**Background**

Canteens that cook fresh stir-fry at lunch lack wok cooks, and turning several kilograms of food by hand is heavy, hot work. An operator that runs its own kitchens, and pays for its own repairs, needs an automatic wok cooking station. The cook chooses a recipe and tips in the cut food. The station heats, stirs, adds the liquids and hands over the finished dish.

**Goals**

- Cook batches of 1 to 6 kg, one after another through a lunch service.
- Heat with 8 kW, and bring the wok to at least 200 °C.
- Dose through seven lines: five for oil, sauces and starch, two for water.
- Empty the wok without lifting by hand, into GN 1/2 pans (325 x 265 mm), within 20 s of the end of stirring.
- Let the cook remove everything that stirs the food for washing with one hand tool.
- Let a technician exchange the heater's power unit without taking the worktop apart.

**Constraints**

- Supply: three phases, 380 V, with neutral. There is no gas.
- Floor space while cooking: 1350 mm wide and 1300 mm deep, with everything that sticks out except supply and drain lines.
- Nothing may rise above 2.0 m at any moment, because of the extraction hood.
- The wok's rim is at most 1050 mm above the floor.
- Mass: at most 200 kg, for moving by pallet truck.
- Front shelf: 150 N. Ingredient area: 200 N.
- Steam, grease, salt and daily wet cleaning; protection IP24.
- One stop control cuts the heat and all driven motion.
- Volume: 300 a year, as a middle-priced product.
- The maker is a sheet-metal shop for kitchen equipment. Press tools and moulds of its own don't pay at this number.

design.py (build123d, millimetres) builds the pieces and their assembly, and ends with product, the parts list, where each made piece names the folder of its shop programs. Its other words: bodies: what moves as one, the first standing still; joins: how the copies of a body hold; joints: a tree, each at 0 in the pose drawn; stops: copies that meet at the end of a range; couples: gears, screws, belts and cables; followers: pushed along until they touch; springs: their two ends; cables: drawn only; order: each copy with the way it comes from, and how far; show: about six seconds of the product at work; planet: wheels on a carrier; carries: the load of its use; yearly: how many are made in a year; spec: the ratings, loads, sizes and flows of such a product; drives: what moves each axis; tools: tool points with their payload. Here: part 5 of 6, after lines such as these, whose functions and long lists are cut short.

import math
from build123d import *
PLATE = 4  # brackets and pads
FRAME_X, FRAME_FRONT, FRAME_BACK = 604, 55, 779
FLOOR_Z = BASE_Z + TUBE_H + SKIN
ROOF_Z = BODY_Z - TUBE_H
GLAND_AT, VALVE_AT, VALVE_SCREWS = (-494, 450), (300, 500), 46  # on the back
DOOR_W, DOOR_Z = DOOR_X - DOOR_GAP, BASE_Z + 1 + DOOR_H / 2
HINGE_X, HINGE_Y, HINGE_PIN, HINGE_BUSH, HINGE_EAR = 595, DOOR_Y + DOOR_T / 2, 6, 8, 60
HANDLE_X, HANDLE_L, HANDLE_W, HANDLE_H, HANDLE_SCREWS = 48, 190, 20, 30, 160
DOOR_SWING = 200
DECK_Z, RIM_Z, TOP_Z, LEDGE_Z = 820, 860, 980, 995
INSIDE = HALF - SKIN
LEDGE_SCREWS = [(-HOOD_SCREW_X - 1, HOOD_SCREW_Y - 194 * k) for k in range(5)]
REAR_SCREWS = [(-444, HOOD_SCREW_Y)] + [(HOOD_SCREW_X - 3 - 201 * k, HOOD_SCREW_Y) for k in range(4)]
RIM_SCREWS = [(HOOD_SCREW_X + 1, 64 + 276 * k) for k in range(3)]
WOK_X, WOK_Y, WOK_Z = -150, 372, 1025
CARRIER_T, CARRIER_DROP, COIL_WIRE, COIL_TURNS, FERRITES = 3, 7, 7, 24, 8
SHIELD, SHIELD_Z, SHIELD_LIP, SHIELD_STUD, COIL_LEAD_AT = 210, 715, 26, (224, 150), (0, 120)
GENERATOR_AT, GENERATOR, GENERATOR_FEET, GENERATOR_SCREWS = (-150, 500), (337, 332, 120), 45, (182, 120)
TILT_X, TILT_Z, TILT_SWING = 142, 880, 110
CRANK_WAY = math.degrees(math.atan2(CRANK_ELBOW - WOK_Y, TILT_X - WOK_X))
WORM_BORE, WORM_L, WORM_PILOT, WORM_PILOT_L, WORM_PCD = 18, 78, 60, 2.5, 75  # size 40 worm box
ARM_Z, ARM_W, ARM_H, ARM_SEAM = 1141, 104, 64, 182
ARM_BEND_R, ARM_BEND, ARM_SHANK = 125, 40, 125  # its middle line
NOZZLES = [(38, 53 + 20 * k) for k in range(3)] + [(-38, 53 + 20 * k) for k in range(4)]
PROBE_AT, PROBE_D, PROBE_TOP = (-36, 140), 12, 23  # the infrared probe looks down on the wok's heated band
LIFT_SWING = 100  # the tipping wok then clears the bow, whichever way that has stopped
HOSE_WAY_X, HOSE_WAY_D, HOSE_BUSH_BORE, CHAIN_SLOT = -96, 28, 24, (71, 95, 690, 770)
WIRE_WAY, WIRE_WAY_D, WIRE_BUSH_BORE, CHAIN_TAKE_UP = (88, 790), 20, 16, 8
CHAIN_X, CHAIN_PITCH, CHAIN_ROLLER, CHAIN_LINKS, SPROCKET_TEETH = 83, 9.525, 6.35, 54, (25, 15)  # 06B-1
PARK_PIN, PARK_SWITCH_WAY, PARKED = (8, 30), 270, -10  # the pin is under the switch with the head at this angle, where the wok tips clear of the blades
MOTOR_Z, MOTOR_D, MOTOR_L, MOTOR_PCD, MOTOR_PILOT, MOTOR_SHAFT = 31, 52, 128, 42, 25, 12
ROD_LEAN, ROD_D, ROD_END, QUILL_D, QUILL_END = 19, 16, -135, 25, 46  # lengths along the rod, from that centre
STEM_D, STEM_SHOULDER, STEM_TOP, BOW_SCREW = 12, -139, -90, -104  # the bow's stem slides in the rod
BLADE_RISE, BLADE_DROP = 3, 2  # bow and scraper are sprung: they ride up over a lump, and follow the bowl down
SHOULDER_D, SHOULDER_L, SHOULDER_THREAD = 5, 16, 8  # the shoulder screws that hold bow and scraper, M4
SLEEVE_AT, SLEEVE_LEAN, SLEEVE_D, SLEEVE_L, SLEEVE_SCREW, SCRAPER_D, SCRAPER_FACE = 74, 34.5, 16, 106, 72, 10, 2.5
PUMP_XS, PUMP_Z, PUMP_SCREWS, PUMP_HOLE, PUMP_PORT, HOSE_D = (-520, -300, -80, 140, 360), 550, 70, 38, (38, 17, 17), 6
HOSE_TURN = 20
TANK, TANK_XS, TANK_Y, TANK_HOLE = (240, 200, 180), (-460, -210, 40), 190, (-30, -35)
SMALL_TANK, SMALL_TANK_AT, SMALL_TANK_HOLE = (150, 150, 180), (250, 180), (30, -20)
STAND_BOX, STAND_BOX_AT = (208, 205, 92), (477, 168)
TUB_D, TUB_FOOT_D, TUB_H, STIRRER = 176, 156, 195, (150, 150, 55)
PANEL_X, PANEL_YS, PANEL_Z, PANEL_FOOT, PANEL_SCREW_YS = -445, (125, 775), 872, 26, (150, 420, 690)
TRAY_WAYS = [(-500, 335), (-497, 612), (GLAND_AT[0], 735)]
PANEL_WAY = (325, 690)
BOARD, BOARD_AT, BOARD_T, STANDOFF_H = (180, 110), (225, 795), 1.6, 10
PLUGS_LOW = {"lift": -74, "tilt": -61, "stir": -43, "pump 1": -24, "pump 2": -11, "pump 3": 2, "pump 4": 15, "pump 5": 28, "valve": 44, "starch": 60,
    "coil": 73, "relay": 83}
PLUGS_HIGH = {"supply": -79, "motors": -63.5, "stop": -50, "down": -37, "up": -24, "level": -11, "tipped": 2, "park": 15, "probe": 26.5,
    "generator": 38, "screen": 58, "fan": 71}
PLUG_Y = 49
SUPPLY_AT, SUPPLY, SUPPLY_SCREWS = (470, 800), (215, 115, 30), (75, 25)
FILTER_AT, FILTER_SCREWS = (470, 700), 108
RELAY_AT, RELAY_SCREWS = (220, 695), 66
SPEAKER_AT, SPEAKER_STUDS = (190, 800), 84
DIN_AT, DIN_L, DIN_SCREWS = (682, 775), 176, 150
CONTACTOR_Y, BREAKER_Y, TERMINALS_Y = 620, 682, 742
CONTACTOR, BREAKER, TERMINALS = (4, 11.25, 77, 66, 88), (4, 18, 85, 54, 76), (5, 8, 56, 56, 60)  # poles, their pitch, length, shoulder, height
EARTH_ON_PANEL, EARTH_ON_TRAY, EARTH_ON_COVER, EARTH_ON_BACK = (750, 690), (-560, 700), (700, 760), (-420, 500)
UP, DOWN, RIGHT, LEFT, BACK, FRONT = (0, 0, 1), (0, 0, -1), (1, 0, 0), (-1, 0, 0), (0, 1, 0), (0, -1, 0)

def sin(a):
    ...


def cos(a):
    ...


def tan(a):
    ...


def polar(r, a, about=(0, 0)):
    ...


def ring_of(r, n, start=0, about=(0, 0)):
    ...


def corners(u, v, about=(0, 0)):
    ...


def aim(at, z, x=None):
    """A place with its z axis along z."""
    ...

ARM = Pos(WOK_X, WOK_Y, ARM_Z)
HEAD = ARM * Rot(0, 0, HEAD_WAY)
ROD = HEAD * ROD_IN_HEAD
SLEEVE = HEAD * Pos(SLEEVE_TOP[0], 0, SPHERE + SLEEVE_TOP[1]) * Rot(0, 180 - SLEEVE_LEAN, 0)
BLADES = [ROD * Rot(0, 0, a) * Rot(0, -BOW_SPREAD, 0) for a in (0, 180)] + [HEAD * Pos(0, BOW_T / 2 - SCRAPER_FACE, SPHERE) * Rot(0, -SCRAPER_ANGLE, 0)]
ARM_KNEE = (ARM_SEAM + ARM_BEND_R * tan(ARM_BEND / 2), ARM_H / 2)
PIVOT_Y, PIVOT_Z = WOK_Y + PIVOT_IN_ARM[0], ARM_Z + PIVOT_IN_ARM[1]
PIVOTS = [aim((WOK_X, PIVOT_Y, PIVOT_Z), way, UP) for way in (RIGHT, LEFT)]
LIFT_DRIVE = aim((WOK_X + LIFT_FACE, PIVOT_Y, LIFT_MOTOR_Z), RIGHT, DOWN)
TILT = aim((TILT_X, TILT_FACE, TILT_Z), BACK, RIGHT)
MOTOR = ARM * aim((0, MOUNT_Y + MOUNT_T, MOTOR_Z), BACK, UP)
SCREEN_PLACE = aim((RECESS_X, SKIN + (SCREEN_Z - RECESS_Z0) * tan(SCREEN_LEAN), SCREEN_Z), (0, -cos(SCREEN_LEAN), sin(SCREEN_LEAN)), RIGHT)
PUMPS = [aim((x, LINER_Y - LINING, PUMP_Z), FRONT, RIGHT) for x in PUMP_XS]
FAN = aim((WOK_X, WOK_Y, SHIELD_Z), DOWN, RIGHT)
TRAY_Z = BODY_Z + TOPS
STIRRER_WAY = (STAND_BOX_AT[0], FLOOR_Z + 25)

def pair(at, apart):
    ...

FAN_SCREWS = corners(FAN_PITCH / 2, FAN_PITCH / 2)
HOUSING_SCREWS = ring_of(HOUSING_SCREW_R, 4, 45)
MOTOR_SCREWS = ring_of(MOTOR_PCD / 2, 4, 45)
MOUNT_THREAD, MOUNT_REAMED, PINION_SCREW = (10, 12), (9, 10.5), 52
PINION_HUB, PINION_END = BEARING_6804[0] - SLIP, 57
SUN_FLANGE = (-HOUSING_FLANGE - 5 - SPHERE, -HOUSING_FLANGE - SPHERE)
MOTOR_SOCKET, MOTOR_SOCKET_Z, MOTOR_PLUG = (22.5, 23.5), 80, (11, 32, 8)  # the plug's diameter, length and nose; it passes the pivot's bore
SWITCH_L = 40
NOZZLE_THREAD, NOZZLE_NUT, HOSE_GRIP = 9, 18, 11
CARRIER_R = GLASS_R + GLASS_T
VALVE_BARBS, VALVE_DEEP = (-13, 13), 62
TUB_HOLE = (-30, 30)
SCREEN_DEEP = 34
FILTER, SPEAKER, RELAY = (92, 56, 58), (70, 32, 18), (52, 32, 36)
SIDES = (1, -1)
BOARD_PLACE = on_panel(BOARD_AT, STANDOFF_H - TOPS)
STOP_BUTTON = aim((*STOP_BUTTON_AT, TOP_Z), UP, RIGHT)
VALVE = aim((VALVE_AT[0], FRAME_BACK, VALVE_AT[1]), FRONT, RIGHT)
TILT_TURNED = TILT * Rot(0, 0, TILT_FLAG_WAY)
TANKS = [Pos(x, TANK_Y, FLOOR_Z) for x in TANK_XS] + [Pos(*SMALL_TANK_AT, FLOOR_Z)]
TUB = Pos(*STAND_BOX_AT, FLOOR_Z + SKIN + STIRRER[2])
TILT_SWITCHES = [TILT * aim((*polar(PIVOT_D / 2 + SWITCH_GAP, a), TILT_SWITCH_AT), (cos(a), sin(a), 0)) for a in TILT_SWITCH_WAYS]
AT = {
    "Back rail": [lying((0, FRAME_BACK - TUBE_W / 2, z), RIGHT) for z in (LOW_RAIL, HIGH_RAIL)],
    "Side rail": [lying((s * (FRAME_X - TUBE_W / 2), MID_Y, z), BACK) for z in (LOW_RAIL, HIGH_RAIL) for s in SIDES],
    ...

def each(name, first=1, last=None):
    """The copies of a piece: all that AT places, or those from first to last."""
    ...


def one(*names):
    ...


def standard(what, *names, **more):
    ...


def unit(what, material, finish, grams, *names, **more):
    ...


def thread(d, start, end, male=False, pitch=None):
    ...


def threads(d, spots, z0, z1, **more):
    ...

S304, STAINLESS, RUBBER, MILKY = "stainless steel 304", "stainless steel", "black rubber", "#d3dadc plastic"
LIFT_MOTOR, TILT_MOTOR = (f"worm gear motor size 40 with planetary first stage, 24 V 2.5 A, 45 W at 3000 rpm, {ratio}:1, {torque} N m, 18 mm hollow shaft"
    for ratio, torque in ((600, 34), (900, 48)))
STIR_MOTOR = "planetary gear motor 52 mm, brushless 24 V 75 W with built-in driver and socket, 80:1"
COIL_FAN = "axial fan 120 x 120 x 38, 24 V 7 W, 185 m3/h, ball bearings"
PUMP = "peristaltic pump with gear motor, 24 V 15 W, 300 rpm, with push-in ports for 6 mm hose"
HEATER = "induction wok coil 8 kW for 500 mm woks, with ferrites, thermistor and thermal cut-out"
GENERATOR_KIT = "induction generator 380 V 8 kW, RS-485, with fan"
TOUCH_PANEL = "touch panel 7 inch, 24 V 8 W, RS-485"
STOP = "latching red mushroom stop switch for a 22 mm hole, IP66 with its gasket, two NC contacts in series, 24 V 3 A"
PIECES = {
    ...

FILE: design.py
    "Park pin": {"bought": f"ISO2338 {PARK_PIN[0]}x{PARK_PIN[1]}", "finish": "steel"},
    **standard("CLINCH M6", "Clinch nut", "Floor nut", material="stainless steel 17-4PH"),  # the hardened kind, made for stainless sheet
    **unit("hexagon weld nut DIN 929 M6", S304, STAINLESS, 3, "Cheek nut", "Back hood nut", threads=threads(6, [(0, 0)], 0, 5)),
    **standard("STANDOFF M3x10", "Standoff"),
    **standard("BEARING 6804", "Pinion bearing inner", "Pinion bearing outer"),
    **standard("BEARING 6003", "Spindle bearing inner", "Spindle bearing outer"),
    **standard("BEARING 6005", "Pivot bearing inner", "Pivot bearing outer", "Tilt bearing inner", "Tilt bearing outer"),
    **unit("flange nut DIN 6923 M5", S304, STAINLESS, 2, "Hatch nut", "Speaker nut", "Shield nut", "Earth nut", threads=threads(5, [(0, 0)], 0, 5)),
    **unit("all-metal flange lock nut DIN 6927 M5", S304, STAINLESS, 2, "Coil nut", "Pump nut", "Blade nut", threads=threads(5, [(0, 0)], 0, 6.2)),
    **unit("all-metal lock nut DIN 980 M4", S304, STAINLESS, 0.8, "Fan nut", "Bow nut", threads=threads(4, [(0, 0)], 0, 4.2)),
    **unit(f"socket shoulder screw {SHOULDER_D} x {SHOULDER_L}, M4", S304, STAINLESS, 5, "Bow screw", "Sleeve screw",
        threads=threads(4, [(0, 0)], -SHOULDER_THREAD, 0, male=True)),
    **unit("solid rivet DIN 660, 4 x 8, with a round head", S304, STAINLESS, 1.2, "Handle rivet", set=True),
    **unit("spacer sleeve 5.3 x 8 x 8", S304, STAINLESS, 1.8, "Blade spacer"),
    **unit("shim ring DIN 988 17 x 22 x 0.5", "spring steel", "steel", 0.6, "Wheel shim"),
    **unit("serrated safety washer for M5, 5.3 x 9 x 0.6", "stainless spring steel 301", STAINLESS, 0.2, "Lock washer"),
    **unit("weld stud ISO 13918 M5 x 35", S304, STAINLESS, 5, "Coil stud", threads=threads(5, [(0, 0)], 1, 35, male=True)),
    **unit("weld stud ISO 13918 M5 x 10", S304, STAINLESS, 2, "Shield stud", "Earth stud", "Pump stud", "Hatch stud", "Speaker stud",
        threads=threads(5, [(0, 0)], 1, 10, male=True)),
    **unit("parallel key DIN 6885 A 5 x 5 x 16", "steel C45", "steel", 3, "Spindle key"),
    **unit("parallel key DIN 6885 A 6 x 6 x 16", "steel C45", "steel", 4, "Sprocket key"),
    **unit("parallel key DIN 6885 A 6 x 6 x 40", "steel C45", "steel", 11, "Tilt key", "Lift key"),
    **unit("parallel key DIN 6885 A 8 x 7 x 18", "steel C45", "steel", 7, "Pivot key"),
    **unit("parallel key DIN 6885 A 8 x 7 x 20", "steel C45", "steel", 8, "Hub key"),
    **unit("shaft circlip DIN 471 10 x 1", "spring steel", "blackened steel", 0.4, "Rod circlip", flexible=True),
    **unit("shaft circlip DIN 471 17 x 1", "spring steel", "blackened steel", 0.9, "Spindle circlip", flexible=True),
    **unit("shaft circlip DIN 471 18 x 1.2", "spring steel", "blackened steel", 1.1, "Tilt circlip", "Lift circlip", flexible=True),
    **unit("shaft circlip DIN 471 25 x 1.2", "spring steel", "blackened steel", 1.9, "Pivot circlip", flexible=True),
    **unit("circlip for a 47 mm bore, DIN 472, 1.75 thick", "spring steel", "blackened steel", 7, "Tilt bearing circlip", flexible=True),
    **unit("rotary shaft seal 16 x 22 x 4, FKM", "rubber FKM", RUBBER, 2, "Rod seal"),
    **unit("rotary shaft seal 25 x 40 x 7, FKM", "rubber FKM", RUBBER, 8, "Tilt seal"),
    **unit("rotary shaft seal 30 x 47 x 7, FKM", "rubber FKM", RUBBER, 11, "Pivot seal"),
    **unit("O-ring 93 x 2.5, FKM", "rubber FKM", RUBBER, 3, "Head O-ring"),
    **unit("flanged bush 12 x 16 x 14, sintered bronze", "sintered bronze", "bronze", 10, "Rod bush"),
    **unit("plain bush 16 x 20 x 16, sintered bronze", "sintered bronze", "bronze", 12, "Quill bush"),
    **unit("flanged bush 6 x 8 x 3, acetal", "acetal (POM)", "white plastic", 0.2, "Hinge bush"),
    **unit("grommet for a 35 mm hole, 28 mm bore, silicone", "silicone", RUBBER, 3, "Grommet"),
    **unit("grommet for a 12 mm hole, 8 mm bore", "rubber EPDM", RUBBER, 0.6, "Hose grommet"),
    **unit("long grommet for a 28 mm hole, 24 mm bore", "rubber EPDM", RUBBER, 3.5, "Hose bush"),
    **unit(f"long grommet for a {WIRE_WAY_D} mm hole, {WIRE_BUSH_BORE} mm bore", "rubber EPDM", RUBBER, 2, "Wire bush"),
    **unit("bead of high-temperature RTV silicone adhesive, to 300 C", "silicone", RUBBER, 20, "Bowl bedding"),  # laid wet from a cartridge, and drawn as a ring
    **unit("bead of food-grade RTV silicone sealant", "silicone", "clear", 1, "Cover seal"),  # cut through, and laid again, when the cover comes off
    **unit("screw-on cable tie mount M4", "PA6", "white plastic", 1, "Tie mount", threads=threads(4, [(0, 0)], 0, 6)),
    **unit("adjustable bullet foot for 50 mm tube", S304, STAINLESS, 190, "Foot"),
    **unit("bow handle, 160 mm centres, M4", "aluminium 6063-T6", "aluminium", 75, "Door handle",
        threads=threads(4, [(0, s * HANDLE_SCREWS / 2) for s in SIDES], 0, 5.5)),
    **unit("double magnetic door catch, 2 x 40 N", "ABS", "white plastic", 45, "Door catch"),
    **unit("strike plate for a magnetic catch", "stainless steel 430", STAINLESS, 3, "Strike"),
    # The bevel gears come as hardened, matched pairs; a gear cutter makes the angular pair to order. Gears and bushes run in food-grade H1 grease.
    **unit("bevel gear module 2, 33 teeth, 17 mm keyed bore", "steel C45", "blackened steel", 260, "Bevel wheel"),
    **unit("bevel gear module 2, 22 teeth, 12 mm keyed bore", "steel C45", "blackened steel", 110, "Bevel pinion",
        threads=[thread(5, (0, MOTOR_SHAFT / 2, PINION_SCREW), (0, PINION_HUB / 2, PINION_SCREW))]),
    **unit("flanged angular bevel gear module 1.5, 29 teeth, for shafts at 19 degrees", "steel C45", "steel", 250, "Sun gear",
        threads=threads(5, HOUSING_SCREWS, *SUN_FLANGE)),
    **unit("angular bevel gear module 1.5, 17 teeth, for shafts at 19 degrees, 10 mm D bore", "steel C45", "steel", 32, "Planet gear"),
    **unit("sprocket 06B-1, 25 teeth, 25 mm keyed bore", "steel C45", "blackened steel", 240, "Arm sprocket"),
    **unit("sprocket 06B-1, 15 teeth, 18 mm keyed bore", "steel C45", "blackened steel", 115, "Drive sprocket"),
    **unit(f"roller chain 06B-1, simplex, {CHAIN_LINKS} pitches", "steel C45", "steel", 210, "Chain"),
    **unit(LIFT_MOTOR, "aluminium A380", "grey paint", 3350, "Lift motor", threads=threads(6, ring_of(WORM_PCD / 2, 8), 0, 10)),
    **unit(LIFT_MOTOR, "steel C45", "steel", 250, "Lift motor sleeve"),
    **unit(TILT_MOTOR, "aluminium A380", "grey paint", 3350, "Tilt motor", threads=threads(6, ring_of(WORM_PCD / 2, 8), 0, 10)),
    **unit(TILT_MOTOR, "steel C45", "steel", 250, "Tilt motor sleeve"),
    **unit(STIR_MOTOR, "steel C45", "black paint", 1450, "Stir motor", threads=threads(5, MOTOR_SCREWS, 0, 10)),
    **unit(STIR_MOTOR, "steel C45", "steel", 50, "Stir motor shaft"),
    **unit("moulded round plug, 5 poles, 7 A, with its lead", "TPU", RUBBER, 5, "Motor plug"),
    **unit("infrared temperature probe M12 x 1, 0 to 500 C, 24 V, 0 to 5 V out, for 180 C ambient", S304, STAINLESS, 20, "Wok probe",
        threads=threads(PROBE_D, [(0, 0)], -1, PLATE, male=True, pitch=1)),
    **unit("inductive proximity switch M8 x 1, 2 mm on all metals, 24 V, NPN", "brass C360", "nickel", 15, "Tilt switch", "Lift switch", "Park switch",
        threads=threads(8, [(0, 0)], 0, SWITCH_L, male=True, pitch=1)),
    **unit("straight nozzle M6, 2.5 mm bore", S304, STAINLESS, 6, "Nozzle", threads=threads(6, [(0, 0)], 0, NOZZLE_THREAD, male=True)),
    **unit("push-in fitting for 6 mm hose, M6 inside, food grade", S304, STAINLESS, 6, "Nozzle nut", threads=threads(6, [(0, 0)], 0, 6)),
    **unit("glass-ceramic wok bowl 410 mm", "glass", "black plastic", 2400, "Hob bowl"),
    **unit(HEATER, "PPS-GF40", "black plastic", 900, "Coil carrier"),
    **unit(HEATER, "copper", "copper", 2900, "Coil winding"),
    **unit(HEATER, "ferrite", "dark grey plastic", 55, "Coil ferrite"),
    **unit(HEATER, "silicone", "white plastic", 10, "Coil sensor"),
    **unit(GENERATOR_KIT, "aluminium 5052-H32", "aluminium", 10500, "Generator"),
    **unit("washable grease filter cassette 170 x 170 x 45", "PP", "black plastic", 200, "Air filter"),
    **unit(COIL_FAN, "PBT-GF30", "black plastic", 180, "Coil fan"),
    **unit(COIL_FAN, "PBT-GF30", "black plastic", 124, "Coil fan rotor"),
    **unit(PUMP, "PA6-GF30", "white plastic", 300, "Pump"),
    **unit(PUMP, "acetal (POM)", "white plastic", 25, "Pump rotor"),
    **unit(PUMP, "PC", "clear", 9, "Pump cover"),
    **unit("twin solenoid inlet valve G1/2, 24 V 2 x 5 W, with a steel bracket and push-in outlets", "PP-GF30", "white plastic", 190, "Water valve",
        threads=threads(4, pair((0, 0), VALVE_SCREWS), 0, 7)),
    **unit("food container 6.5 l, PP", "PP", MILKY, 330, "Tank"),
    **unit("lid for a 6.5 l food container, PP", "PP", MILKY, 110, "Tank lid"),
    **unit("food container 2.8 l, PP", "PP", MILKY, 200, "Small tank"),
    **unit("lid for a 2.8 l food container, PP", "PP", MILKY, 55, "Small tank lid"),
    **unit("round food tub 3.5 l, PP", "PP", "white plastic", 210, "Tub"),
    **unit("latching lid for a 3.5 l tub, PP", "PP", "clear", 65, "Tub lid"),
    **unit("magnetic stirrer 24 V 5 W", "ABS", "white plastic", 600, "Starch stirrer"),
    **unit("ingredient bin 2 l, melamine", "melamine", "white plastic", 260, "Bin"),
    **unit("tray for four ingredient bins, melamine", "melamine", "white plastic", 480, "Bin tray"),
    **unit("gastronorm pan GN 1/2, 65 deep, EN 631", S304, STAINLESS, 650, "Pan"),
    **unit(TOUCH_PANEL, "ABS", "#5a6878 plastic", 480, "Screen"),
    **unit(TOUCH_PANEL, "glass", "#c8d4e0 plastic", 40, "Screen glass"),
    **unit("panel mounting clip with a clamping screw, for a touch panel", "mild steel S235", "zinc steel", 8, "Screen clamp"),
    **unit("enclosed power supply 24 V 350 W, 14.6 A, 215 x 115 x 30", "aluminium 5052-H32", "aluminium", 760, "Power supply",
        threads=threads(4, corners(*SUPPLY_SCREWS), 0, 4)),
    **unit("three-phase mains filter with neutral, 440 V 20 A", "steel DC01", "zinc steel", 520, "Mains filter"),
    **unit("splash-proof boxed loudspeaker 8 ohm 2 W, with a front gasket", "ABS", "black plastic", 40, "Speaker"),
    **unit("DIN rail 35 x 7.5, EN 60715", "galvanised steel DX51D", "zinc steel", 58, "DIN rail"),
    **unit("contactor, 4 poles, 25 A, coil 24 V 5 W", "PA6-GF30", "light grey plastic", 480, "Contactor"),
    **unit("power relay with mounting ears, 30 A at 28 V DC, coil 24 V 1 W", "PBT-GF30", "black plastic", 45, "Motor relay"),
    **unit("residual-current circuit breaker, 4 poles, C20, 30 mA", "PA6-GF30", "white plastic", 450, "Breaker"),
    **unit("terminal block, 5 ways, 6 mm2, with earth terminal", "PA6", "light grey plastic", 85, "Terminals"),
    **unit("ring terminal M5, 2.5 mm2", "copper", "tin", 0.6, "Earth lug"),
    **unit(STOP, "PA6-GF30", "yellow plastic", 15, "Stop button", threads=threads(22, [(0, 0)], -13, 0, male=True, pitch=1.5)),
    **unit(STOP, "PC", "red plastic", 15, "Stop button head"),
    **unit(STOP, "PA6-GF30", "black plastic", 3, "Stop button nut", threads=threads(22, [(0, 0)], 0, 6, pitch=1.5)),
    **unit(STOP, "PA6-GF30", "black plastic", 25, "Stop button contacts"),
    **unit("cable gland M25 x 1.5", "PA6", "black plastic", 18, "Gland", threads=threads(25, [(0, 0)], -10, 0, male=True, pitch=1.5)),
    **unit("lock nut M25 x 1.5 for a cable gland", "PA6", "black plastic", 3, "Gland nut", threads=threads(25, [(0, 0)], 0, 6, pitch=1.5)),
}

PUMP_NAMES = [f"pump {k + 1}" for k in range(len(PUMPS))]
DOOR_NAMES = ["right door", "left door"]


def blade_set(k):
    return [f"{name}-{k}" for name in ("Blade holder", "Blade", "Lock washer", "Ear screw", "Ear pin")] + [copy
        for name in ("Blade screw", "Blade spacer", "Blade nut") for copy in each(name, 2 * k - 1, 2 * k)]


BODIES = {
    "frame": one("Sill rail"),
    "arm": one("Arm wrap", "Arm floor", "Stop cam", "Arm cover band", "Arm cover top", "Cover seal", "Motor mount", "Stir motor", "Motor plug",
        "Pinion bearing outer", "Spindle housing", "Head O-ring", "Sun gear", "Park switch", "Park switch nut", "Wok probe", "Tie mount", "Tie screw",
        "Drive pivot", "Hose pivot", "Hub key", "Pivot key", "Arm sprocket", "Pivot circlip")
    + [copy for name in ("Arm side", "Arm screw", "Nozzle", "Nozzle nut", "Mount screw", "Mount pin", "Motor screw", "Housing screw", "Hub screw")
        for copy in each(name)]
    + [copy for name in ("Arm hub", "Spindle bearing outer", "Pivot bearing inner") for copy in each(name, 1, 2)],
    "lift drive": one("Lift motor sleeve", "Lift shaft", "Sprocket key", "Lift key", "Drive sprocket") + each("Lift circlip"),
    "pinion": one("Stir motor shaft", "Bevel pinion", "Pinion screw", "Pinion bearing inner"),
    "head": one("Spindle", "Spindle spacer", "Spindle key", "Bevel wheel", "Spindle circlip", "Head cup", "Park pin", "Head plate", "Head gasket", "Quill",
        "Rod bush", "Quill bush", "Rod seal", "Scraper sleeve")
    + each("Spindle bearing inner", 1, 2) + each("Wheel shim") + each("Head screw") + ["Blade spring-2"],
    "scraper": one("Scraper rod", "Sleeve screw") + blade_set(3),
    "blades": one("Blade rod", "Nut stop", "Planet gear", "Rod circlip", "Bow screw", "Bow nut", "Blade spring"),
    "bow": one("Bow", "Bow stem") + blade_set(1) + blade_set(2),
    "wok": one("Wok", "Cradle ring", "Crank", "Brace", "Tilt shaft", "Tilt key", "Tilt circlip", "Tilt bearing inner", "Tilt motor sleeve")
    + each("Wok handle") + each("Handle rivet") + each("Wok clip") + each("Clip screw"),
    "fan": one("Coil fan rotor"),
    **{name: [f"Pump rotor-{k}"] for k, name in enumerate(PUMP_NAMES, 1)},
    **{name: [f"Door-{k}", f"Pane-{k}", f"Door handle-{k}", f"Strike-{k}", *each("Handle screw", 2 * k - 1, 2 * k), *each("Hinge bush", 2 * k - 1, 2 * k)]
        for k, name in enumerate(DOOR_NAMES, 1)},
}


def join(kind, these, those):
    """Joins each of these copies to each of those."""
    return [[a, b, kind] for a in these for b in those]


def paired(kind, these, those):
    return [[a, b, kind] for a, b in zip(these, those)]


BOTH = (1, 2)
# Welds are TIG; the floor, side panels, baffles, grating ribs and strikes are spot welded, and the studs stud welded. The corners of the folded trays are welded shut.
# Crank, brace and cradle are welded in a jig that holds the ring true to the tilt shaft; the hob ring is tacked to the deck under the mounted wok.
# Screws without a lock nut or safety washer go into the arm, the head and the drives with food-grade threadlocker.
JOINS = [
    *join("weld", each("Side rail", 1, 2), one("Sill rail", "Back rail") + each("Cross rail", 1, 2)),
    *join("weld", each("Side rail", 3, 4), ["Head rail-1", "Back rail-2", "Cross rail-3"]),
    *join("weld", each("Front post"), one("Sill rail", "Head rail")),
    *join("weld", each("Rear post"), each("Back rail")),
    *join("weld", each("Hinge pad"), one("Sill rail")),
    *join("weld", each("Leg pad"), one("Back rail")),
    *paired("weld", each("Hinge pad") + each("Leg pad"), each("Side rail", 1, 2) * 2),
    *paired("weld", each("Leg"), each("Hinge pad") + each("Leg pad")),
    *paired("press", each("Foot"), each("Leg")),
    *join("weld", each("Hinge plate"), one("Head rail")),
    *paired("weld", each("Side panel") * 2, each("Front post") + each("Rear post")),
    *join("weld", one("Floor"), each("Cross rail", 1, 2)),
    *join("weld", each("Stand leg") + one("Tilt bracket"), ["Cross rail-3", "Back rail-2"]),
    *join("weld", each("Stand leg"), one("Stand top")),
    *join("weld", one("Control tray"), ["Side rail-4", "Cross rail-3"]),
    *join("weld", one("Apron"), one("Head rail", "Right side", "Left top", "Screen plate", "Deck", "Well") + each("Recess side")),
    *join("weld", each("Recess side"), one("Screen plate")),
    *join("weld", one("Right side"), ["Side rail-3", *one("Rear top", "Well")]),
    *join("weld", one("Left top"), one("Rear top", "Deck", "Chute floor") + each("Chute side")),
    *join("weld", one("Ledge nose"), one("Left top", "Apron")),
    *join("weld", one("Ledge back"), one("Left top")),
    *join("weld", each("Chute side"), one("Chute floor")),
    *join("weld", one("Deck"), one("Rear top", "Well", "Hob ring") + each("Coil stud") + each("Shield stud")),
    *join("weld", one("Well"), one("Drain pipe", "Rear top")),
    *join("weld", one("Shelf"), one("Shelf rib")),
    *join("weld", one("Rack hoop"), each("Rack leg")),
    *join("weld", one("Grating"), each("Grating rib")),
    *join("stake", each("Handle rivet"), one("Wok")),
    *join("weld", one("Crank"), one("Cradle ring", "Brace", "Tilt shaft")),
    *join("weld", one("Brace"), one("Cradle ring")),
    *join("weld", one("Pedestal base"), one("Drive cheek", "Hose cheek") + each("Hood bar") + one("Filler bar", "Outer cheek", "Earth cheek")),
    *join("weld", each("Arm side"), one("Arm wrap", "Arm floor")),
    *paired("weld", each("Arm side"), each("Arm hub", 1, 2)),
    *join("weld", one("Arm wrap"), one("Stop cam", "Arm floor")),
    *join("weld", one("Arm cover band"), one("Arm cover top")),
    *join("weld", one("Quill"), one("Head plate", "Scraper sleeve")),
    *join("weld", one("Bow stem"), one("Bow")),
    *join("weld", one("Blade rod"), one("Nut stop")),
    *join("weld", one("Spindle"), one("Head cup")),
    *paired("weld", each("Earth stud"), one("Control panel", "Control tray", "Left cover", "Back panel")),
    *join("weld", each("Pump stud") + each("Hatch stud"), one("Liner")),
    *join("weld", one("Left cover"), each("Splash baffle") + each("Speaker stud")),
    *join("weld", each("Cheek nut"), one("Earth cheek")),
    *join("weld", each("Back hood nut"), one("Back panel")),
    *paired("weld", each("Strike"), each("Door", 1, 2)),
    *paired("glue", each("Pane"), each("Door", 1, 2)),  # with elastic foam tape, whose 1 mm is not drawn
    *join("glue", one("Pedestal base"), one("Rear top")),  # the bolts hold it; the silicone only keeps water from the drive
    *join("glue", one("Screen glass"), one("Screen")),  # as sold
    *join("glue", one("Bowl bedding"), one("Hob ring", "Hob bowl")),
    *join("glue", one("Cover seal"), one("Arm cover band", "Arm floor")),
    *paired("glue", one("Tilt bearing inner", "Pinion bearing inner"), one("Tilt shaft", "Bevel pinion")),  # slip fits, with retaining compound
    *paired("press", each("Hinge bush"), [f"Door-{k}" for k in BOTH for _ in BOTH]),
    *paired("press", each("Hinge pin"), each("Hinge pad") + each("Hinge plate")),  # the lower pin is driven up into the door to take it off
    *join("press", one("Park pin"), one("Head cup")),
    *join("press", each("Floor nut"), one("Floor")),
    *paired("press", each("Clinch nut"), one("Left top") * len(LEDGE_SCREWS) + one("Right side") * len(RIM_SCREWS) + one("Rear top") + one("Rear cover") * len(REAR_SCREWS)),
    *join("press", each("Standoff"), one("Control panel")),
    *join("press", one("Tilt seal", "Tilt bearing outer"), one("Tilt housing")),
    *paired("press", each("Pivot seal", 1, 2) + each("Pivot bearing outer", 1, 2), each("Pivot housing") * 2),
    *paired("press", each("Pivot bearing inner", 1, 2), one("Drive pivot", "Hose pivot")),
    *join("press", each("Spindle bearing outer", 1, 2), one("Spindle housing")),
    *join("press", each("Spindle bearing inner", 1, 2), one("Spindle")),
    *join("press", one("Rod bush", "Quill bush", "Rod seal"), one("Quill")),
    *join("press", each("Mount pin") + one("Pinion bearing outer"), one("Motor mount")),
    *paired("press", each("Ear pin"), one("Bow", "Bow", "Scraper rod")),
    *join("press", one("Motor plug"), one("Stir motor")),
    *join("snap", one("Contactor", "Breaker", "Terminals"), one("DIN rail")),
    *join("clamp", each("Screen clamp"), one("Screen")),
    *join("rests", one("Grating") + each("Rack leg"), one("Well")),
    *join("rests", one("Basket", "Bin tray"), one("Grating")),
    *join("rests", one("Pan"), one("Rack hoop")),
    *join("rests", each("Bin"), one("Bin tray")),
    *join("rests", each("Tank", 1, 3) + one("Small tank", "Tub box", "Air filter"), one("Floor")),
    *paired("rests", each("Tank lid", 1, 3) + one("Small tank lid", "Tub lid", "Tub"), each("Tank", 1, 3) + one("Small tank", "Tub", "Starch stirrer")),
    *join("rests", one("Tub box lid", "Starch stirrer"), one("Tub box")),
]


def spot(place, at=(0, 0, 0)):
    return [round(v, 3) for v in (place * Pos(*at)).position]


def way_of(place, way=UP):
    return [round(v, 5) for v in (place * Pos(*way)).position - place.position]


def hinge(name, on, moves, place, **more):
    return {"name": name, "type": "hinge", "on": on, "moves": moves, "at": spot(place), "axis": way_of(place), **more}


def slide(name, on, place, way):
    return {"name": name, "type": "slide", "on": on, "moves": name, "at": spot(place), "axis": way_of(place, way), "range": [-BLADE_RISE, BLADE_DROP]}


JOINTS = [
    hinge("lift", "frame", "arm", PIVOTS[1], range=[0, LIFT_SWING]),
    hinge("lift drive", "frame", "lift drive", LIFT_DRIVE * Rot(180, 0, 0)),
    hinge("stir", "arm", "head", ARM),
    hinge("pinion", "arm", "pinion", MOTOR),
    hinge("blades", "head", "blades", ROD * Pos(0, 0, QUILL_END)),
    slide("bow", "blades", ROD * Pos(0, 0, BOW_SCREW), DOWN),
    slide("scraper", "head", SLEEVE * Pos(0, 0, SLEEVE_SCREW), UP),
    hinge("tilt", "frame", "wok", TILT, range=[0, TILT_SWING], after={"stir": PARKED, "lift": LIFT_SWING}),
    hinge("fan", "frame", "fan", FAN),
    *[hinge(name, "frame", name, place) for name, place in zip(PUMP_NAMES, PUMPS)],
    *[hinge(name, "frame", name, aim((s * HINGE_X, HINGE_Y, DOOR_Z), (0, 0, s)), range=[0, DOOR_SWING], holds_by=[f"Strike-{k}", "Door catch-1"])
        for k, name, s in zip(BOTH, DOOR_NAMES, SIDES)],  # the magnets hold the doors shut; open, they swing free
]


# ---- Order of assembly
def put(copies, way=UP, travel=60):
    return {"put": copies, "from": list(way), "travel": travel}


def along(copies, *moves):
    return {"put": copies, "path": [[round(v, 3) for v in move] for move in moves]}


def by(way, length):
    return [v * length for v in way]


def backed_out(name, travel=20, first=1, last=None, end=UP):
    """One step for each direction in which the copies of a fastener come in along their own axes."""
    steps = {}
    for copy, place in zip(each(name, first, last), AT[name][first - 1:]):
        steps.setdefault(tuple(way_of(place, end)), []).append(copy)
    return [put(copies, way, travel) for way, copies in steps.items()]


def group(name, *steps):
    return {"group": name, "steps": list(steps)}


def start(*copies):
    return {"put": list(copies)}


def blade_steps(k):
    front = way_of(BLADES[k - 1], FRONT)
    back = by(front, -1)
    return [put([f"Ear pin-{k}"], front, 15), put([f"Blade holder-{k}"], front, 20), *backed_out("Lock washer", 10, k, k), *backed_out("Ear screw", 20, k, k),
        put([f"Blade-{k}"], back, 20), put(each("Blade spacer", 2 * k - 1, 2 * k), back, 15), *backed_out("Blade screw", 25, 2 * k - 1, 2 * k),
        *backed_out("Blade nut", 15, 2 * k - 1, 2 * k)]


def door_steps(k):
    return group(DOOR_NAMES[k - 1], start(f"Door-{k}"), put([f"Pane-{k}"], BACK), put([f"Strike-{k}"], BACK), put([f"Door handle-{k}"], FRONT),
        *backed_out("Handle screw", 40, 2 * k - 1, 2 * k), *backed_out("Hinge bush", 10, 2 * k - 1, 2 * k))


ROD_UP, SLEEVE_DOWN = way_of(ROD), way_of(SLEEVE)
ROD_DOWN = by(ROD_UP, -1)
ORDER = [
    # the welded frame
    start("Sill rail-1"), put(each("Side rail", 1, 2)), put(one("Back rail") + each("Cross rail", 1, 2)),
    group("floor", start("Floor-1"), *backed_out("Floor nut", 10)), put(["@floor"]),
    put(each("Hinge pad") + each("Leg pad"), DOWN), put(each("Leg"), DOWN), put(each("Foot"), DOWN),
    put(each("Front post") + each("Rear post")), put(["Head rail-1", "Back rail-2"]), put(each("Side rail", 3, 4)), put(["Cross rail-3"]),
    put(each("Hinge plate"), FRONT), put(["Side panel-1"], RIGHT), put(["Side panel-2"], LEFT),
    put(each("Stand leg") + one("Tilt bracket", "Control tray")), put(one("Stand top")), put(["Earth stud-2"]),
    # the welded top
    group("apron", start("Apron-1"), put(one("Screen plate"), BACK, 80), put(each("Recess side"), BACK, 80)),
    put(["@apron"], FRONT, 100),
    group("right side", start("Right side-1"), *backed_out("Clinch nut", 10, 6, 8)),
    put(["@right side"], RIGHT, 100),
    group("rear top", start("Rear top-1"), *backed_out("Clinch nut", 10, 9, 9)),
    put(["@rear top"], UP, 200),
    group("left top", start("Left top-1"), put(one("Chute floor"), DOWN, 100), put(each("Chute side"), DOWN, 100), *backed_out("Clinch nut", 10, 1, 5),
        put(one("Ledge nose"), FRONT, 30), put(one("Ledge back"), BACK, 30)),
    put(["@left top"], UP, 200),
    group("well", start("Well-1"), put(one("Drain pipe"), DOWN)),
    along(["@well"], by(UP, 300), by(FRONT, 200), by(UP, 500)),
    group("deck", start("Deck-1"), put(one("Hob ring")), put(each("Coil stud") + each("Shield stud"), DOWN)),
    put(["@deck"], UP, 300),
    group("grating", start("Grating-1"), put(each("Grating rib"), DOWN, 80)), put(["@grating"], UP, 300),
    # the heater, from below
    along(one("Bowl bedding"), by(DOWN, 300), by(FRONT, 700)),
    along(one("Hob bowl"), by(DOWN, 300), by(FRONT, 700)),
    along(one("Coil carrier", "Coil winding", "Coil sensor") + each("Coil ferrite"), by(DOWN, 300), by(FRONT, 700)),
    put(each("Coil spring"), DOWN, 40), put(each("Coil nut"), DOWN, 20),
    group("shield", start("Coil shield-1"), put(["Grommet-5"], DOWN, 10), put(one("Coil fan", "Coil fan rotor"), DOWN),
        *backed_out("Fan screw", 110), *[along([copy], by(DOWN, 12), by((x, -y, 0), 0.5)) for copy, (x, y) in zip(each("Fan nut"), FAN_SCREWS)]),
    along(["@shield"], by(DOWN, 300), by(FRONT, 700)), put(each("Shield nut"), DOWN, 20),
    along(one("Generator"), by(UP, 10), by(BACK, 500)), *backed_out("Generator screw"),
    # controls
    put(each("Grommet", 1, 3), DOWN, 10), put(["Earth lug-2"]), put(["Earth nut-2"]),
    group("supply", start("Supply tray-1"), put(one("Power supply"), LEFT), *backed_out("Supply screw")),
    group("controls", start("Control panel-1"), put(one("Earth stud"), LEFT), put(["@supply"], LEFT), put(each("Standoff"), RIGHT, 20),
        put(["Grommet-4"], RIGHT, 10),
          put(one("Controller board", "Mains filter", "Motor relay", "DIN rail", "Earth lug"), LEFT), put(one("Earth nut"), LEFT), *backed_out("Board screw"),
          *backed_out("Unit screw"),
          put(one("Contactor", "Breaker", "Terminals"), LEFT)),
    along(["@controls"], by(UP, 30), by(LEFT, 250)), *backed_out("Panel screw"),
    put(one("Screen", "Screen glass"), way_of(SCREEN_PLACE), 80),
    *[along([copy], by(way_of(place, BACK), 6), by(way_of(place, DOWN), 40), by(LEFT, 200)) for copy, place in zip(each("Screen clamp"), AT["Screen clamp"])],
    put(one("Stop button", "Stop button head")),
    *[along([copy], by(DOWN, 15), by(LEFT, 250)) for copy in one("Stop button nut", "Stop button contacts")],
    # dosing
    group("liner", start("Liner-1"), put(each("Pump stud") + each("Hatch stud"), FRONT),
        *backed_out("Hose grommet", 10), *[put([f"Pump{part}-{k + 1}" for part in ("", " rotor", " cover")], FRONT, 100) for k in range(len(PUMPS))],
        *backed_out("Pump nut")),
    put(["@liner"], FRONT, 400), *backed_out("Liner screw"), put(one("Filter hatch", "Air filter"), FRONT, 600), *backed_out("Hatch nut"),
    *backed_out("Floor screw"), put(one("Door catch"), DOWN, 20), *backed_out("Catch screw"),
    # wok
    group("tilt drive", start("Tilt housing-1"), put(one("Tilt seal"), FRONT, 20), put(one("Tilt bearing inner", "Tilt bearing outer"), BACK),
        put(one("Tilt bearing circlip"), BACK, 25),
          put(one("Tilt motor", "Tilt motor sleeve"), BACK), *backed_out("Tilt motor screw", 40),
          *backed_out("Tilt switch", 50), *backed_out("Tilt switch nut", 20)),
    put(["@tilt drive"], BACK, 250), *backed_out("Tilt wall screw", 30),
    group("cradle", start("Cradle ring-1"), put(one("Crank"), (cos(CRANK_WAY), sin(CRANK_WAY), 0)), put(one("Brace")), put(one("Tilt shaft"), BACK),
        put(one("Tilt key"), way_of(TILT_TURNED, RIGHT), 15)),
    along(["@cradle"], by(FRONT, 150), by(UP, 200)), put(one("Tilt circlip"), BACK, 15),
    group("wok", start("Wok-1"), *backed_out("Wok handle", 40, end=FRONT), *backed_out("Handle rivet", 15, end=DOWN)),
    put(["@wok"], UP, 250), *[along([copy], by(way_of(place, RIGHT), 12), by(UP, 150)) for copy, place in zip(each("Wok clip"), AT["Wok clip"])],
    *[along([copy], by(way_of(place), 22), by(UP, 150)) for copy, place in zip(each("Clip screw"), AT["Clip screw"])],  # with the wok tipped, a straight driver reaches all three
    # arm
    group("earth cheek", start("Earth cheek-1"), *backed_out("Cheek nut", 10)),
    group("pedestal", start("Pedestal base-1"), put(each("Hood bar") + one("Filler bar")), put(one("Drive cheek", "Hose cheek", "Outer cheek")), put(["@earth cheek"])),
    put(["@pedestal"]), put(one("Hose bush", "Wire bush"), UP, 200), along(each("Lift switch"), by(LEFT, 45), by(UP, 100)),
    *[along([copy], by(RIGHT, 38), by(way, 30), by(RIGHT, 50)) for copy, way in zip(each("Lift switch nut"), (BACK, FRONT))],
    put(each("Pedestal hood", 1, 2), UP, 200), put(one("Hood filler"), FRONT, 20), *backed_out("Hood screw"), *backed_out("Pedestal washer"),
    *backed_out("Pedestal bolt", 30),
    group("front stop", start("Stop bolt-1"), put(["Stop nut-1"], DOWN)), group("back stop", start("Stop bolt-2"), put(["Stop nut-2"], DOWN)),
    put(["@front stop"]), put(["@back stop"]),
    group("right arm side", start("Arm side-1"), put(["Arm hub-1"], LEFT, 30)), group("left arm side", start("Arm side-2"), put(["Arm hub-2"], RIGHT, 30)),
    group("stir motor", start("Motor mount-1"), put(each("Mount pin"), DOWN, 15), put(one("Pinion bearing inner", "Pinion bearing outer"), FRONT, 20),
        put(one("Stir motor", "Stir motor shaft"), BACK), *backed_out("Motor screw", 40), put(one("Bevel pinion"), FRONT), *backed_out("Pinion screw", 30)),
    group("spindle housing", start("Spindle housing-1"), put(["Spindle bearing inner-1", "Spindle bearing outer-1"], DOWN, 30), put(one("Spindle spacer"), UP, 40),
        put(["Spindle bearing inner-2", "Spindle bearing outer-2"], UP, 30), put(one("Head O-ring"), DOWN, 15), put(one("Park switch"), DOWN)),
    group("cup", start("Head cup-1"), put(one("Spindle"), UP), put(one("Park pin"), UP, 40)),
    group("quill", start("Quill-1"), put(one("Head plate"), ROD_UP), put(one("Scraper sleeve"), SLEEVE_DOWN), put(one("Rod bush"), ROD_UP, 20),
        put(one("Quill bush"), ROD_DOWN, 30), put(one("Rod seal"), ROD_DOWN, 20), put(one("Head gasket"), ROD_UP)),
    group("bow", start("Bow-1"), put(one("Bow stem"), ROD_UP, 30), *blade_steps(1), *blade_steps(2)),
    group("scraper", start("Scraper rod-1"), *blade_steps(3)),
    group("blade rod", start("Blade rod-1"), put(one("Nut stop"), way_of(ROD, BACK), 20)),
    group("head", start("@cup"), put(["@quill"], ROD_DOWN), *backed_out("Head screw"), put(one("Planet gear"), UP, 120), put(["@blade rod"], ROD_DOWN, 80),
        along(one("Rod circlip"), by(ROD_UP, 4), by(UP, 110))),
    group("arm", start("Arm wrap-1"), put(one("Stop cam"), (0, cos(ARM_BEND), -sin(ARM_BEND))), put(one("Arm floor"), FRONT), put(["@right arm side"], RIGHT),
        put(["@left arm side"], LEFT), put(each("Nozzle"), DOWN, 30), *backed_out("Nozzle nut"), put(one("Wok probe", "Tie mount"), UP, 80),
        put(one("Tie screw"), DOWN, 20), along(["@stir motor"], by(UP, 4.2), by(FRONT, 20), by(UP, 80)), *backed_out("Mount screw"),
        along(one("Motor plug"), by(BACK, MOTOR_PLUG[2]), by(UP, 40)),
        put(["@spindle housing"], DOWN), put(one("Park switch nut"), UP, 30), put(one("Sun gear"), DOWN, 30), *backed_out("Housing screw", 20),
        put(["@head"], DOWN, 150), put(["Wheel shim-1"], UP, 30), put(one("Spindle key"), way_of(HEAD, RIGHT), 15), put(one("Bevel wheel"), UP, 40),
        put(["Wheel shim-2"], UP, 15), put(one("Spindle circlip"), UP, 15),
        put(["Blade spring-1"], ROD_DOWN, 80), put(["@bow"], ROD_DOWN, 60), *backed_out("Bow screw", 30), *backed_out("Bow nut", 15),
        put(["Blade spring-2"], SLEEVE_DOWN, 90), put(["@scraper"], SLEEVE_DOWN, 60), *backed_out("Sleeve screw", 30)),
    put(["@arm"], UP, 450),
    group("drive pivot", start("Drive pivot-1"), put(one("Hub key"), UP, 15)),
    put(["@drive pivot"], RIGHT, 120), put(one("Hose pivot"), LEFT, 120),
    *[group(f"pivot housing {k}", start(f"Pivot housing-{k}"), put([f"Pivot bearing inner-{k}", f"Pivot bearing outer-{k}"], way, 30),
        put([f"Pivot seal-{k}"], way, 20)) for k, way in zip(BOTH, (LEFT, RIGHT))],
    put(["@pivot housing 1"], RIGHT, 80), put(["@pivot housing 2"], LEFT, 80), *backed_out("Pivot screw"), *backed_out("Hub screw", 30),
    along(one("Pivot key"), by(UP, 4.5), by(RIGHT, 60)), put(one("Arm sprocket"), RIGHT), put(one("Pivot circlip"), RIGHT, 40),
    group("lift motor", start("Lift motor-1", "Lift motor sleeve-1"), put(one("Lift spacer"), LEFT, 10)),
    put(["@lift motor"], RIGHT, 10), *backed_out("Lift motor washer"), *backed_out("Lift motor screw"),  # tightened once it hangs in the chain
    group("lift shaft", start("Lift shaft-1"), put(one("Sprocket key", "Lift key"), DOWN, 15), put(one("Drive sprocket"), LEFT, 30),
        put(["Lift circlip-1"], LEFT, 15)),
    put(["@lift shaft"], LEFT, 100), put(["Lift circlip-2"], RIGHT, 10), {"put": one("Chain"), "in_place": "wound"},  # and closed by its connecting link
    group("arm cover", start("Arm cover band-1"), put(one("Arm cover top"))), put(["@arm cover"], UP, 80), *backed_out("Arm screw"),
    {"put": one("Cover seal"), "in_place": "poured"},
    put(["Cheek cover-1"], RIGHT), put(["Cheek cover-2"], LEFT), *backed_out("Cheek screw"), *backed_out("Earth washer"), *backed_out("Earth screw"),
    # covers, doors and what stands loose
    group("back panel", start("Back panel-1"), *[put([f"Earth {part}-4"], FRONT) for part in ("stud", "lug", "nut")], put(one("Water valve"), FRONT),
        *backed_out("Valve screw"), put(one("Gland"), BACK), put(one("Gland nut"), FRONT), *backed_out("Back hood nut"), put(one("Back hood"), BACK),
        *backed_out("Back hood screw")),
    put(["@back panel"], BACK, 100), *backed_out("Back screw", 20, 1, 5),
    group("rear cover", start("Rear cover-1"), *backed_out("Clinch nut", 10, 10, 14)),
    put(["@rear cover"], BACK, 100), *backed_out("Back screw", 20, 6, 10),
    group("left cover", start("Left cover-1"), put(each("Splash baffle") + each("Speaker stud"), RIGHT), put(one("Speaker"), RIGHT),
        *backed_out("Speaker nut"), *[put([f"Earth {part}-3"], RIGHT) for part in ("stud", "lug", "nut")]),
    put(["@left cover"], LEFT, 100), *backed_out("Left cover screw"), *backed_out("Top washer"), *backed_out("Top screw"),

    group("shelf", start("Shelf-1"), put(one("Shelf rib"), DOWN)), put(["@shelf"], UP, 80), *backed_out("Shelf screw"),
    group("rack", start("Rack hoop-1"), put(each("Rack leg"), DOWN)), put(["@rack"], UP, 300),
    put(one("Basket", "Bin tray"), UP, 200), put(each("Bin"), UP, 200), put(one("Pan"), UP, 200),
    *[group(f"tank {k}", start(f"Tank-{k}"), put([f"Tank lid-{k}"])) for k in (1, 2, 3)],
    group("small tank", start("Small tank-1"), put(one("Small tank lid"))),
    group("starch", start("Tub box-1"), put(one("Starch stirrer"), UP, 100), put(one("Tub box lid")), put(one("Tub"), UP, 100), put(one("Tub lid"))),
    *[along([f"@{name}"], by(UP, 10), by(FRONT, 300)) for name in ("tank 1", "tank 2", "tank 3", "small tank", "starch")],
    door_steps(1), door_steps(2), *[along([f"@{name}"], by(UP, 0.4), by(FRONT, 80)) for name in DOOR_NAMES], put(each("Hinge pin", 1, 2), DOWN, 20),
    put(each("Hinge pin", 3, 4), UP, 12),
]


# Each is drawn as one sheath, without its cores, plugs and ties
def lead(d, finish, *corners, arm=None):
    """A cable or hose along a line with rounded corners; from the corner numbered arm it moves with the arm. A fourth number is that bend's radius."""
    spots = [Vector(*p[:3]) for p in corners]
    ways = [(b - a).normalized() for a, b in zip(spots, spots[1:])]
    marks = [(0, spots[0], ways[0])]
    for k, (a, b) in enumerate(zip(ways, ways[1:]), 1):
        r, half = corners[k][3] if len(corners[k]) > 3 else 3.3 * d, a.get_angle(b) / 2
        middle = [(k, spots[k] + (b - a).normalized() * (r / cos(half) - r), (a + b).normalized())] if half > 15 else []
        marks += [(k, spots[k] - a * r * tan(half), a), *middle, (k, spots[k] + b * r * tan(half), b)] if half > 0.1 else []
    marks.append((len(ways), spots[-1], ways[-1]))
    return {"d": d, "finish": finish, "through": [["arm" if arm and k >= arm else "frame", [round(v, 2) for v in p], [round(v, 4) for v in w]]
        for k, p, w in marks]}


def plug(name, x):
    """From a plug on the board straight out to x."""
    u, v = (PLUGS_LOW[name], -PLUG_Y) if name in PLUGS_LOW else (PLUGS_HIGH[name], PLUG_Y)
    top = spot(BOARD_PLACE, (u, v, BOARD_T + PLUG_H))
    return [top, (x, *top[1:])]


def down_the_tray(name, k, y):
    """From a plug down through the control tray, and back to y under it."""
    (x, way), z = [TRAY_WAYS[0], *ring_of(8, 7, 0, TRAY_WAYS[0])][k], 610 - 4 * k
    out = plug(name, x)
    return [*out, (x, way, 730 - 3 * k), (x, way, z), (x, y, z)]


def through_the_panel(name, k):
    """From a plug through the control panel, and back to the windows in the stand's legs."""
    (y, z), x = [PANEL_WAY, *ring_of(9, 9, 0, PANEL_WAY)][k], -415 + 6 * k
    return [*plug(name, -490 - 6 * k), (-490 - 6 * k, y, z), (x, y, z), (x, LOOM_Y + y - PANEL_WAY[0], z)]


def in_neck(x, along, across):
    """A point in the arm's neck, from the pivot."""
    return (WOK_X + x, *polar(across, 90 - ARM_BEND, polar(along, 180 - ARM_BEND, (PIVOT_Y, PIVOT_Z))))


def at_knee(x, z):
    return (*spot(ARM, (x, ARM_KNEE[0] + (z - ARM_KNEE[1]) * tan(ARM_BEND / 2), z)), ARM_BEND_R + z - ARM_KNEE[1])


def up_the_stand(name, k, dx, dy, z):
    """Up behind the chain and through the wire bush, to z."""
    loom, x, y = through_the_panel(name, k), WOK_X + WIRE_WAY[0] + dx, WIRE_WAY[1] + dy
    return [*loom, (x - 40, *loom[-1][1:]), (x, y, loom[-1][2] + 60), (x, y, z)]


def into_arm(name, k, dx, dy, py, pz):
    """On round the sprocket, and through the drive pivot."""
    return [*up_the_stand(name, k, dx, dy, TOP_Z + 18), (WOK_X + 108, WIRE_WAY[1] + dy - 16, TOP_Z + 48),
        *[(WOK_X + x, PIVOT_Y + py, PIVOT_Z + pz) for x in (112 + pz / 2, 10 - pz)]]


def to_lift_switch(name, k, place, dx, dy, *detour):
    tail = spot(place, (0, 0, SWITCH_L))
    return [*up_the_stand(name, k, dx, dy, TOP_Z + 18), *detour, (tail[0] + 13, tail[1], tail[2] - 35), (tail[0] + 13, *tail[1:]), tail]


def over_the_bracket(name, k):
    loom = through_the_panel(name, k)
    return [*loom, (10, *loom[-1][1:]), (50, loom[-1][1], loom[-1][2] + 90)]


def to_tilt_switch(name, k, place, *detour):
    loom, knee = over_the_bracket(name, k), spot(place, (0, 0, SWITCH_L + 13))
    return [*loom, (TILT_X - 62, *loom[-1][1:]), *detour, (knee[0], LOOM_Y, knee[2]), knee, spot(place, (0, 0, SWITCH_L))]


def to_nozzle(k, *source):
    """A hose from its source over the cross rail, up the pedestal, through the hose pivot and along the arm."""
    (dy, dz), (x, y) = HOSE_BUNDLE[k], NOZZLES[k]
    riser, z = WOK_X + HOSE_WAY_X - dz, ARM_H - 5.5 - 6.1 * round((y - NOZZLES[0][1]) / 20)
    across = dy * sin(ARM_BEND) + dz * cos(ARM_BEND)
    corners = [*source, (riser, 590, 627 - dy), (riser, 640, 668 - dy), (riser, PIVOT_Y + dy, 668 - dy), (riser, PIVOT_Y + dy, PIVOT_Z + dz),
        (WOK_X - 4 + 0.6 * dy, PIVOT_Y + dy, PIVOT_Z + dz)]
    neck = [in_neck(-4 + 0.6 * dy, 45, across), in_neck(x, 105, z - ARM_KNEE[1]), at_knee(x, z), (*spot(ARM, (x, y, z)), 3 * HOSE_D),
        spot(ARM, (x, y, PLATE + NOZZLE_NUT))]
    return lead(HOSE_D, HOSE, *corners, *neck, arm=len(corners) - 1)


def clamped(y, size, out, rise):
    """From the terminals of a unit on the rail, upward or downward."""
    z = DIN_AT[1] + math.copysign(size[2] / 2, rise)
    return [(PANEL_X - out, y, z), (PANEL_X - out, y, z + rise)]


def supplied(z):
    return [(PANEL_X - 10, y, SUPPLY_AT[1] + z) for y in (SUPPLY_END, SUPPLY_END - SUPPLY_OUT)]


def relay(y, z, x):
    """From a tab on the relay straight out to x."""
    return [(out, RELAY_AT[0] + y, RELAY_AT[1] + z) for out in (PANEL_X - RELAY[2], x)]


def port(pump, side):
    return [spot(pump, (x, side * PUMP_PORT[1], PUMP_PORT[2])) for x in (PUMP_PORT[0], PUMP_PORT[0] + HOSE_TURN + 2)]


PLUG_H, LOOM_Y = 10, 712
HOSE, GREY, RED, GREEN = "#e6e0cc plastic", "grey plastic", "red plastic", "green plastic"
EARTH_Y, EARTH_Z = TERMINALS_Y + 2 * TERMINALS[1], TRAY_Z + 4
HOSE_BUNDLE = ring_of(HOSE_D + 0.2, 6)[:3] + [(0, 0)] + ring_of(HOSE_D + 0.2, 6)[3:]
DIPS = [spot(place, (*hole, 12)) for place, hole in zip([*TANKS, TUB], [TANK_HOLE] * 3 + [SMALL_TANK_HOLE, TUB_HOLE])]
GENERATOR_SIDE, GENERATOR_MID = GENERATOR_AT[0] - GENERATOR[0] / 2, FLOOR_Z + GENERATOR_FEET + GENERATOR[2] / 2
COIL_LEAD = (WOK_X + COIL_LEAD_AT[0], WOK_Y + COIL_LEAD_AT[1])
SUPPLY_END, SUPPLY_OUT, FILTER_ENDS = SUPPLY_AT[0] - SUPPLY[0] / 2 + 2, 23, [y for y, _ in pair(FILTER_AT, FILTER[0])]
STIR_LOOM, PARK_LOOM, PROBE_LOOM = into_arm("stir", 0, -2.8, 0, 0, -2.5), into_arm("park", 3, 3.5, 0, -2, 2.8), into_arm("probe", 8, -3, 5, 2, 2.8)
TILT_LOOM, LIFT_LOOM, FAN_LOOM = over_the_bracket("tilt", 1), through_the_panel("lift", 4), through_the_panel("fan", 9)[:3]
PLUG_END, TIPPED_Z = MOTOR_SOCKET_Z + MOTOR_PLUG[1], spot(TILT_SWITCHES[1], (0, 0, SWITCH_L + 13))[2]
# Rails: 380 V 3N, 13 A, from the gland by terminals, breaker, filter and contactor to the generator, and from it to the coil.
#   24 V logic, 1.6 A, from the power supply (14.6 A) by plug "supply" and fuse F1: board, touch panel, switches, probe, stop button and the two coils.
#   24 V motors, 10 A at most, from there by plug "motors" and the motor relay, which is well apart from the mains. The stop button opens the coils of contactor
#   and relay. The coil fan is on this rail too, so that it stops with the rest.
# Lift and tilt motors, 2.5 A each: H-bridges U4 and U5, limited to 2.7 and 2.3 A, plugs "lift" and "tilt". They run one at a time, with the head parked.
#   Their worms lock themselves. Switches "down", "up", "level" and "tipped" see the last degrees; the arm then creeps onto its stop, and the wok into
#   its seat, for a set time at a third of the voltage.
# Stir motor, 4.1 A, limited to 6 A by its own driver: fuse F2 and plug "stir". Its lead is threaded from the board's end, and plugs into the motor.
#   Switch "park" sees the pin in the head once a turn.
# Wok probe: plug "probe". The board holds the wok under 250 C, which the blades bear, and drops the contactor at 280 C. Coil fan, 0.3 A: plug "fan".
# Pumps, 0.6 A each: H-bridges U6 to U10, plugs "pump 1" to "pump 5". Water valve, 2 x 0.2 A, and starch stirrer: fuse F3, Q1 to Q3.
# Contactor and relay coils: Q4, plugs "coil" and "relay".
# Touch panel and generator: RS-485, plugs "screen" and "generator". The panel drives the loudspeaker, and the generator its fan and the coil's thermistor.
CABLES = [
    lead(14, RUBBER, (GLAND_AT[0], 1000, 7), (GLAND_AT[0], 870, 7), (GLAND_AT[0], 870, GLAND_AT[1]), (GLAND_AT[0], 700, GLAND_AT[1]),
        (*TRAY_WAYS[2], ROOF_Z - 15), (*TRAY_WAYS[2], DIN_AT[1] - TERMINALS[2] / 2)),  # mains, 5 x 2.5 mm2
    lead(8, GREY, *clamped(TERMINALS_Y, TERMINALS, 35, 52), *clamped(BREAKER_Y, BREAKER, 35, 37.5)[::-1]),
    lead(8, GREY, *clamped(BREAKER_Y, BREAKER, 25, -42.5), (PANEL_X - 25, FILTER_ENDS[1], FILTER_AT[1] - 10)),
    lead(8, GREY, (PANEL_X - 35, FILTER_ENDS[0], FILTER_AT[1]), *[(PANEL_X - out, FILTER_ENDS[0] - 39, FILTER_AT[1]) for out in (35, 110)],
        *[(PANEL_X - 110, y, DIN_AT[1] + 100) for y in (500, CONTACTOR_Y + 6)], *clamped(CONTACTOR_Y + 6, CONTACTOR, 35, 61.5)[::-1]),
    lead(12, RUBBER, (*TRAY_WAYS[1], DIN_AT[1] - CONTACTOR[2] / 2), (*TRAY_WAYS[1], GENERATOR_MID), (GENERATOR_SIDE, TRAY_WAYS[1][1], GENERATOR_MID)),
    lead(14, "orange plastic", (*COIL_LEAD, GENERATOR_MID + GENERATOR[2] / 2),
        (*COIL_LEAD, WOK_Z - math.sqrt((CARRIER_R + CARRIER_T + COIL_WIRE) ** 2 - COIL_LEAD_AT[1] ** 2))),  # the coil's two leads and its thermistor
    # earth: to the control panel, the welded body, the left cover and the back panel
    lead(4, GREEN, *[(PANEL_X - 4, EARTH_ON_PANEL[0], EARTH_ON_PANEL[1] + z) for z in (7, 22)], *clamped(EARTH_Y, TERMINALS, 18, -12)[::-1]),
    lead(4, GREEN, *clamped(EARTH_Y, TERMINALS, 34, -30), (EARTH_ON_TRAY[0], EARTH_Y, EARTH_Z + 35),
        *[(EARTH_ON_TRAY[0], EARTH_ON_TRAY[1] + y, EARTH_Z) for y in (35, 7)]),
    lead(4, GREEN, *[(EARTH_ON_TRAY[0], EARTH_ON_TRAY[1] - y, EARTH_Z) for y in (7, 60)], (-575, 640, 730),
        *[(4 - INSIDE, EARTH_ON_COVER[0], EARTH_ON_COVER[1] - z) for z in (45, 7)]),
    lead(4, GREEN, *clamped(EARTH_Y, TERMINALS, 49, -15), *[(TRAY_WAYS[2][0], TRAY_WAYS[2][1] + 11, z) for z in (690, 590)],
        *[(EARTH_ON_BACK[0], FRAME_BACK - 4, EARTH_ON_BACK[1] + z) for z in (45, 7)]),
    lead(6, GREY, *[(PANEL_X - 10, y, FILTER_AT[1] + 14) for y in (FILTER_ENDS[0], SUPPLY_END - SUPPLY_OUT)], *supplied(-42)[::-1]),
    lead(6, RED, *supplied(10), (PANEL_X - 65, SUPPLY_END - SUPPLY_OUT, SUPPLY_AT[1] + 10), *plug("supply", PANEL_X - 65)[::-1]),
    lead(6, RED, *plug("motors", -560), *relay(12, 0, -560)[::-1]),  # to the relay's contact, and back
    lead(3, GREY, *plug("relay", -510), *relay(-12, 0, -510)[::-1]),
    lead(3, GREY, *plug("coil", -580), (-580, CONTACTOR_Y, DIN_AT[1]), (PANEL_X - CONTACTOR[4], CONTACTOR_Y, DIN_AT[1])),
    lead(4, "yellow plastic", *plug("stop", -485), *[spot(STOP_BUTTON, (-5, 0, z)) for z in (-60, -47)]),
    lead(5, GREY, *plug("screen", -500), *[spot(SCREEN_PLACE, (17, 40, -SCREEN_DEEP - z)) for z in (35, 0)]),
    *[lead(2, colour, *[spot(SCREEN_PLACE, (2 * s - 35, 0, -SCREEN_DEEP - z)) for z in (0, 30)],
        *[(14 - INSIDE, y, SPEAKER_AT[1] + 3 * s) for y in (PANEL_YS[0], SPEAKER_AT[0] - SPEAKER[0] / 2)]) for s, colour in zip(SIDES, (RED, RUBBER))],
    *[lead(3.5, GREY, *(way := down_the_tray(name, k, 385 + 5 * k)), (x, way[-1][1], way[-1][2] - 8), (x, way[-1][1], PUMP_Z), spot(pump, (0, 0, -70)))
        for k, name, x, pump in zip(range(1, 6), PUMP_NAMES, PUMP_XS, PUMPS)],
    lead(4, GREY, *(way := down_the_tray("valve", 6, 420)), (VALVE_AT[0] + VALVE_BARBS[0], *way[-1][1:]),
        *[spot(VALVE, (VALVE_BARBS[0], y, 33)) for y in (85, 45)]),
    lead(3.5, GREY, *(way := down_the_tray("starch", 7, 430)), (STIRRER_WAY[0], *way[-1][1:]), (STIRRER_WAY[0], 430, STIRRER_WAY[1]),
        (STIRRER_WAY[0], STAND_BOX_AT[1] + STIRRER[1] / 2, STIRRER_WAY[1])),
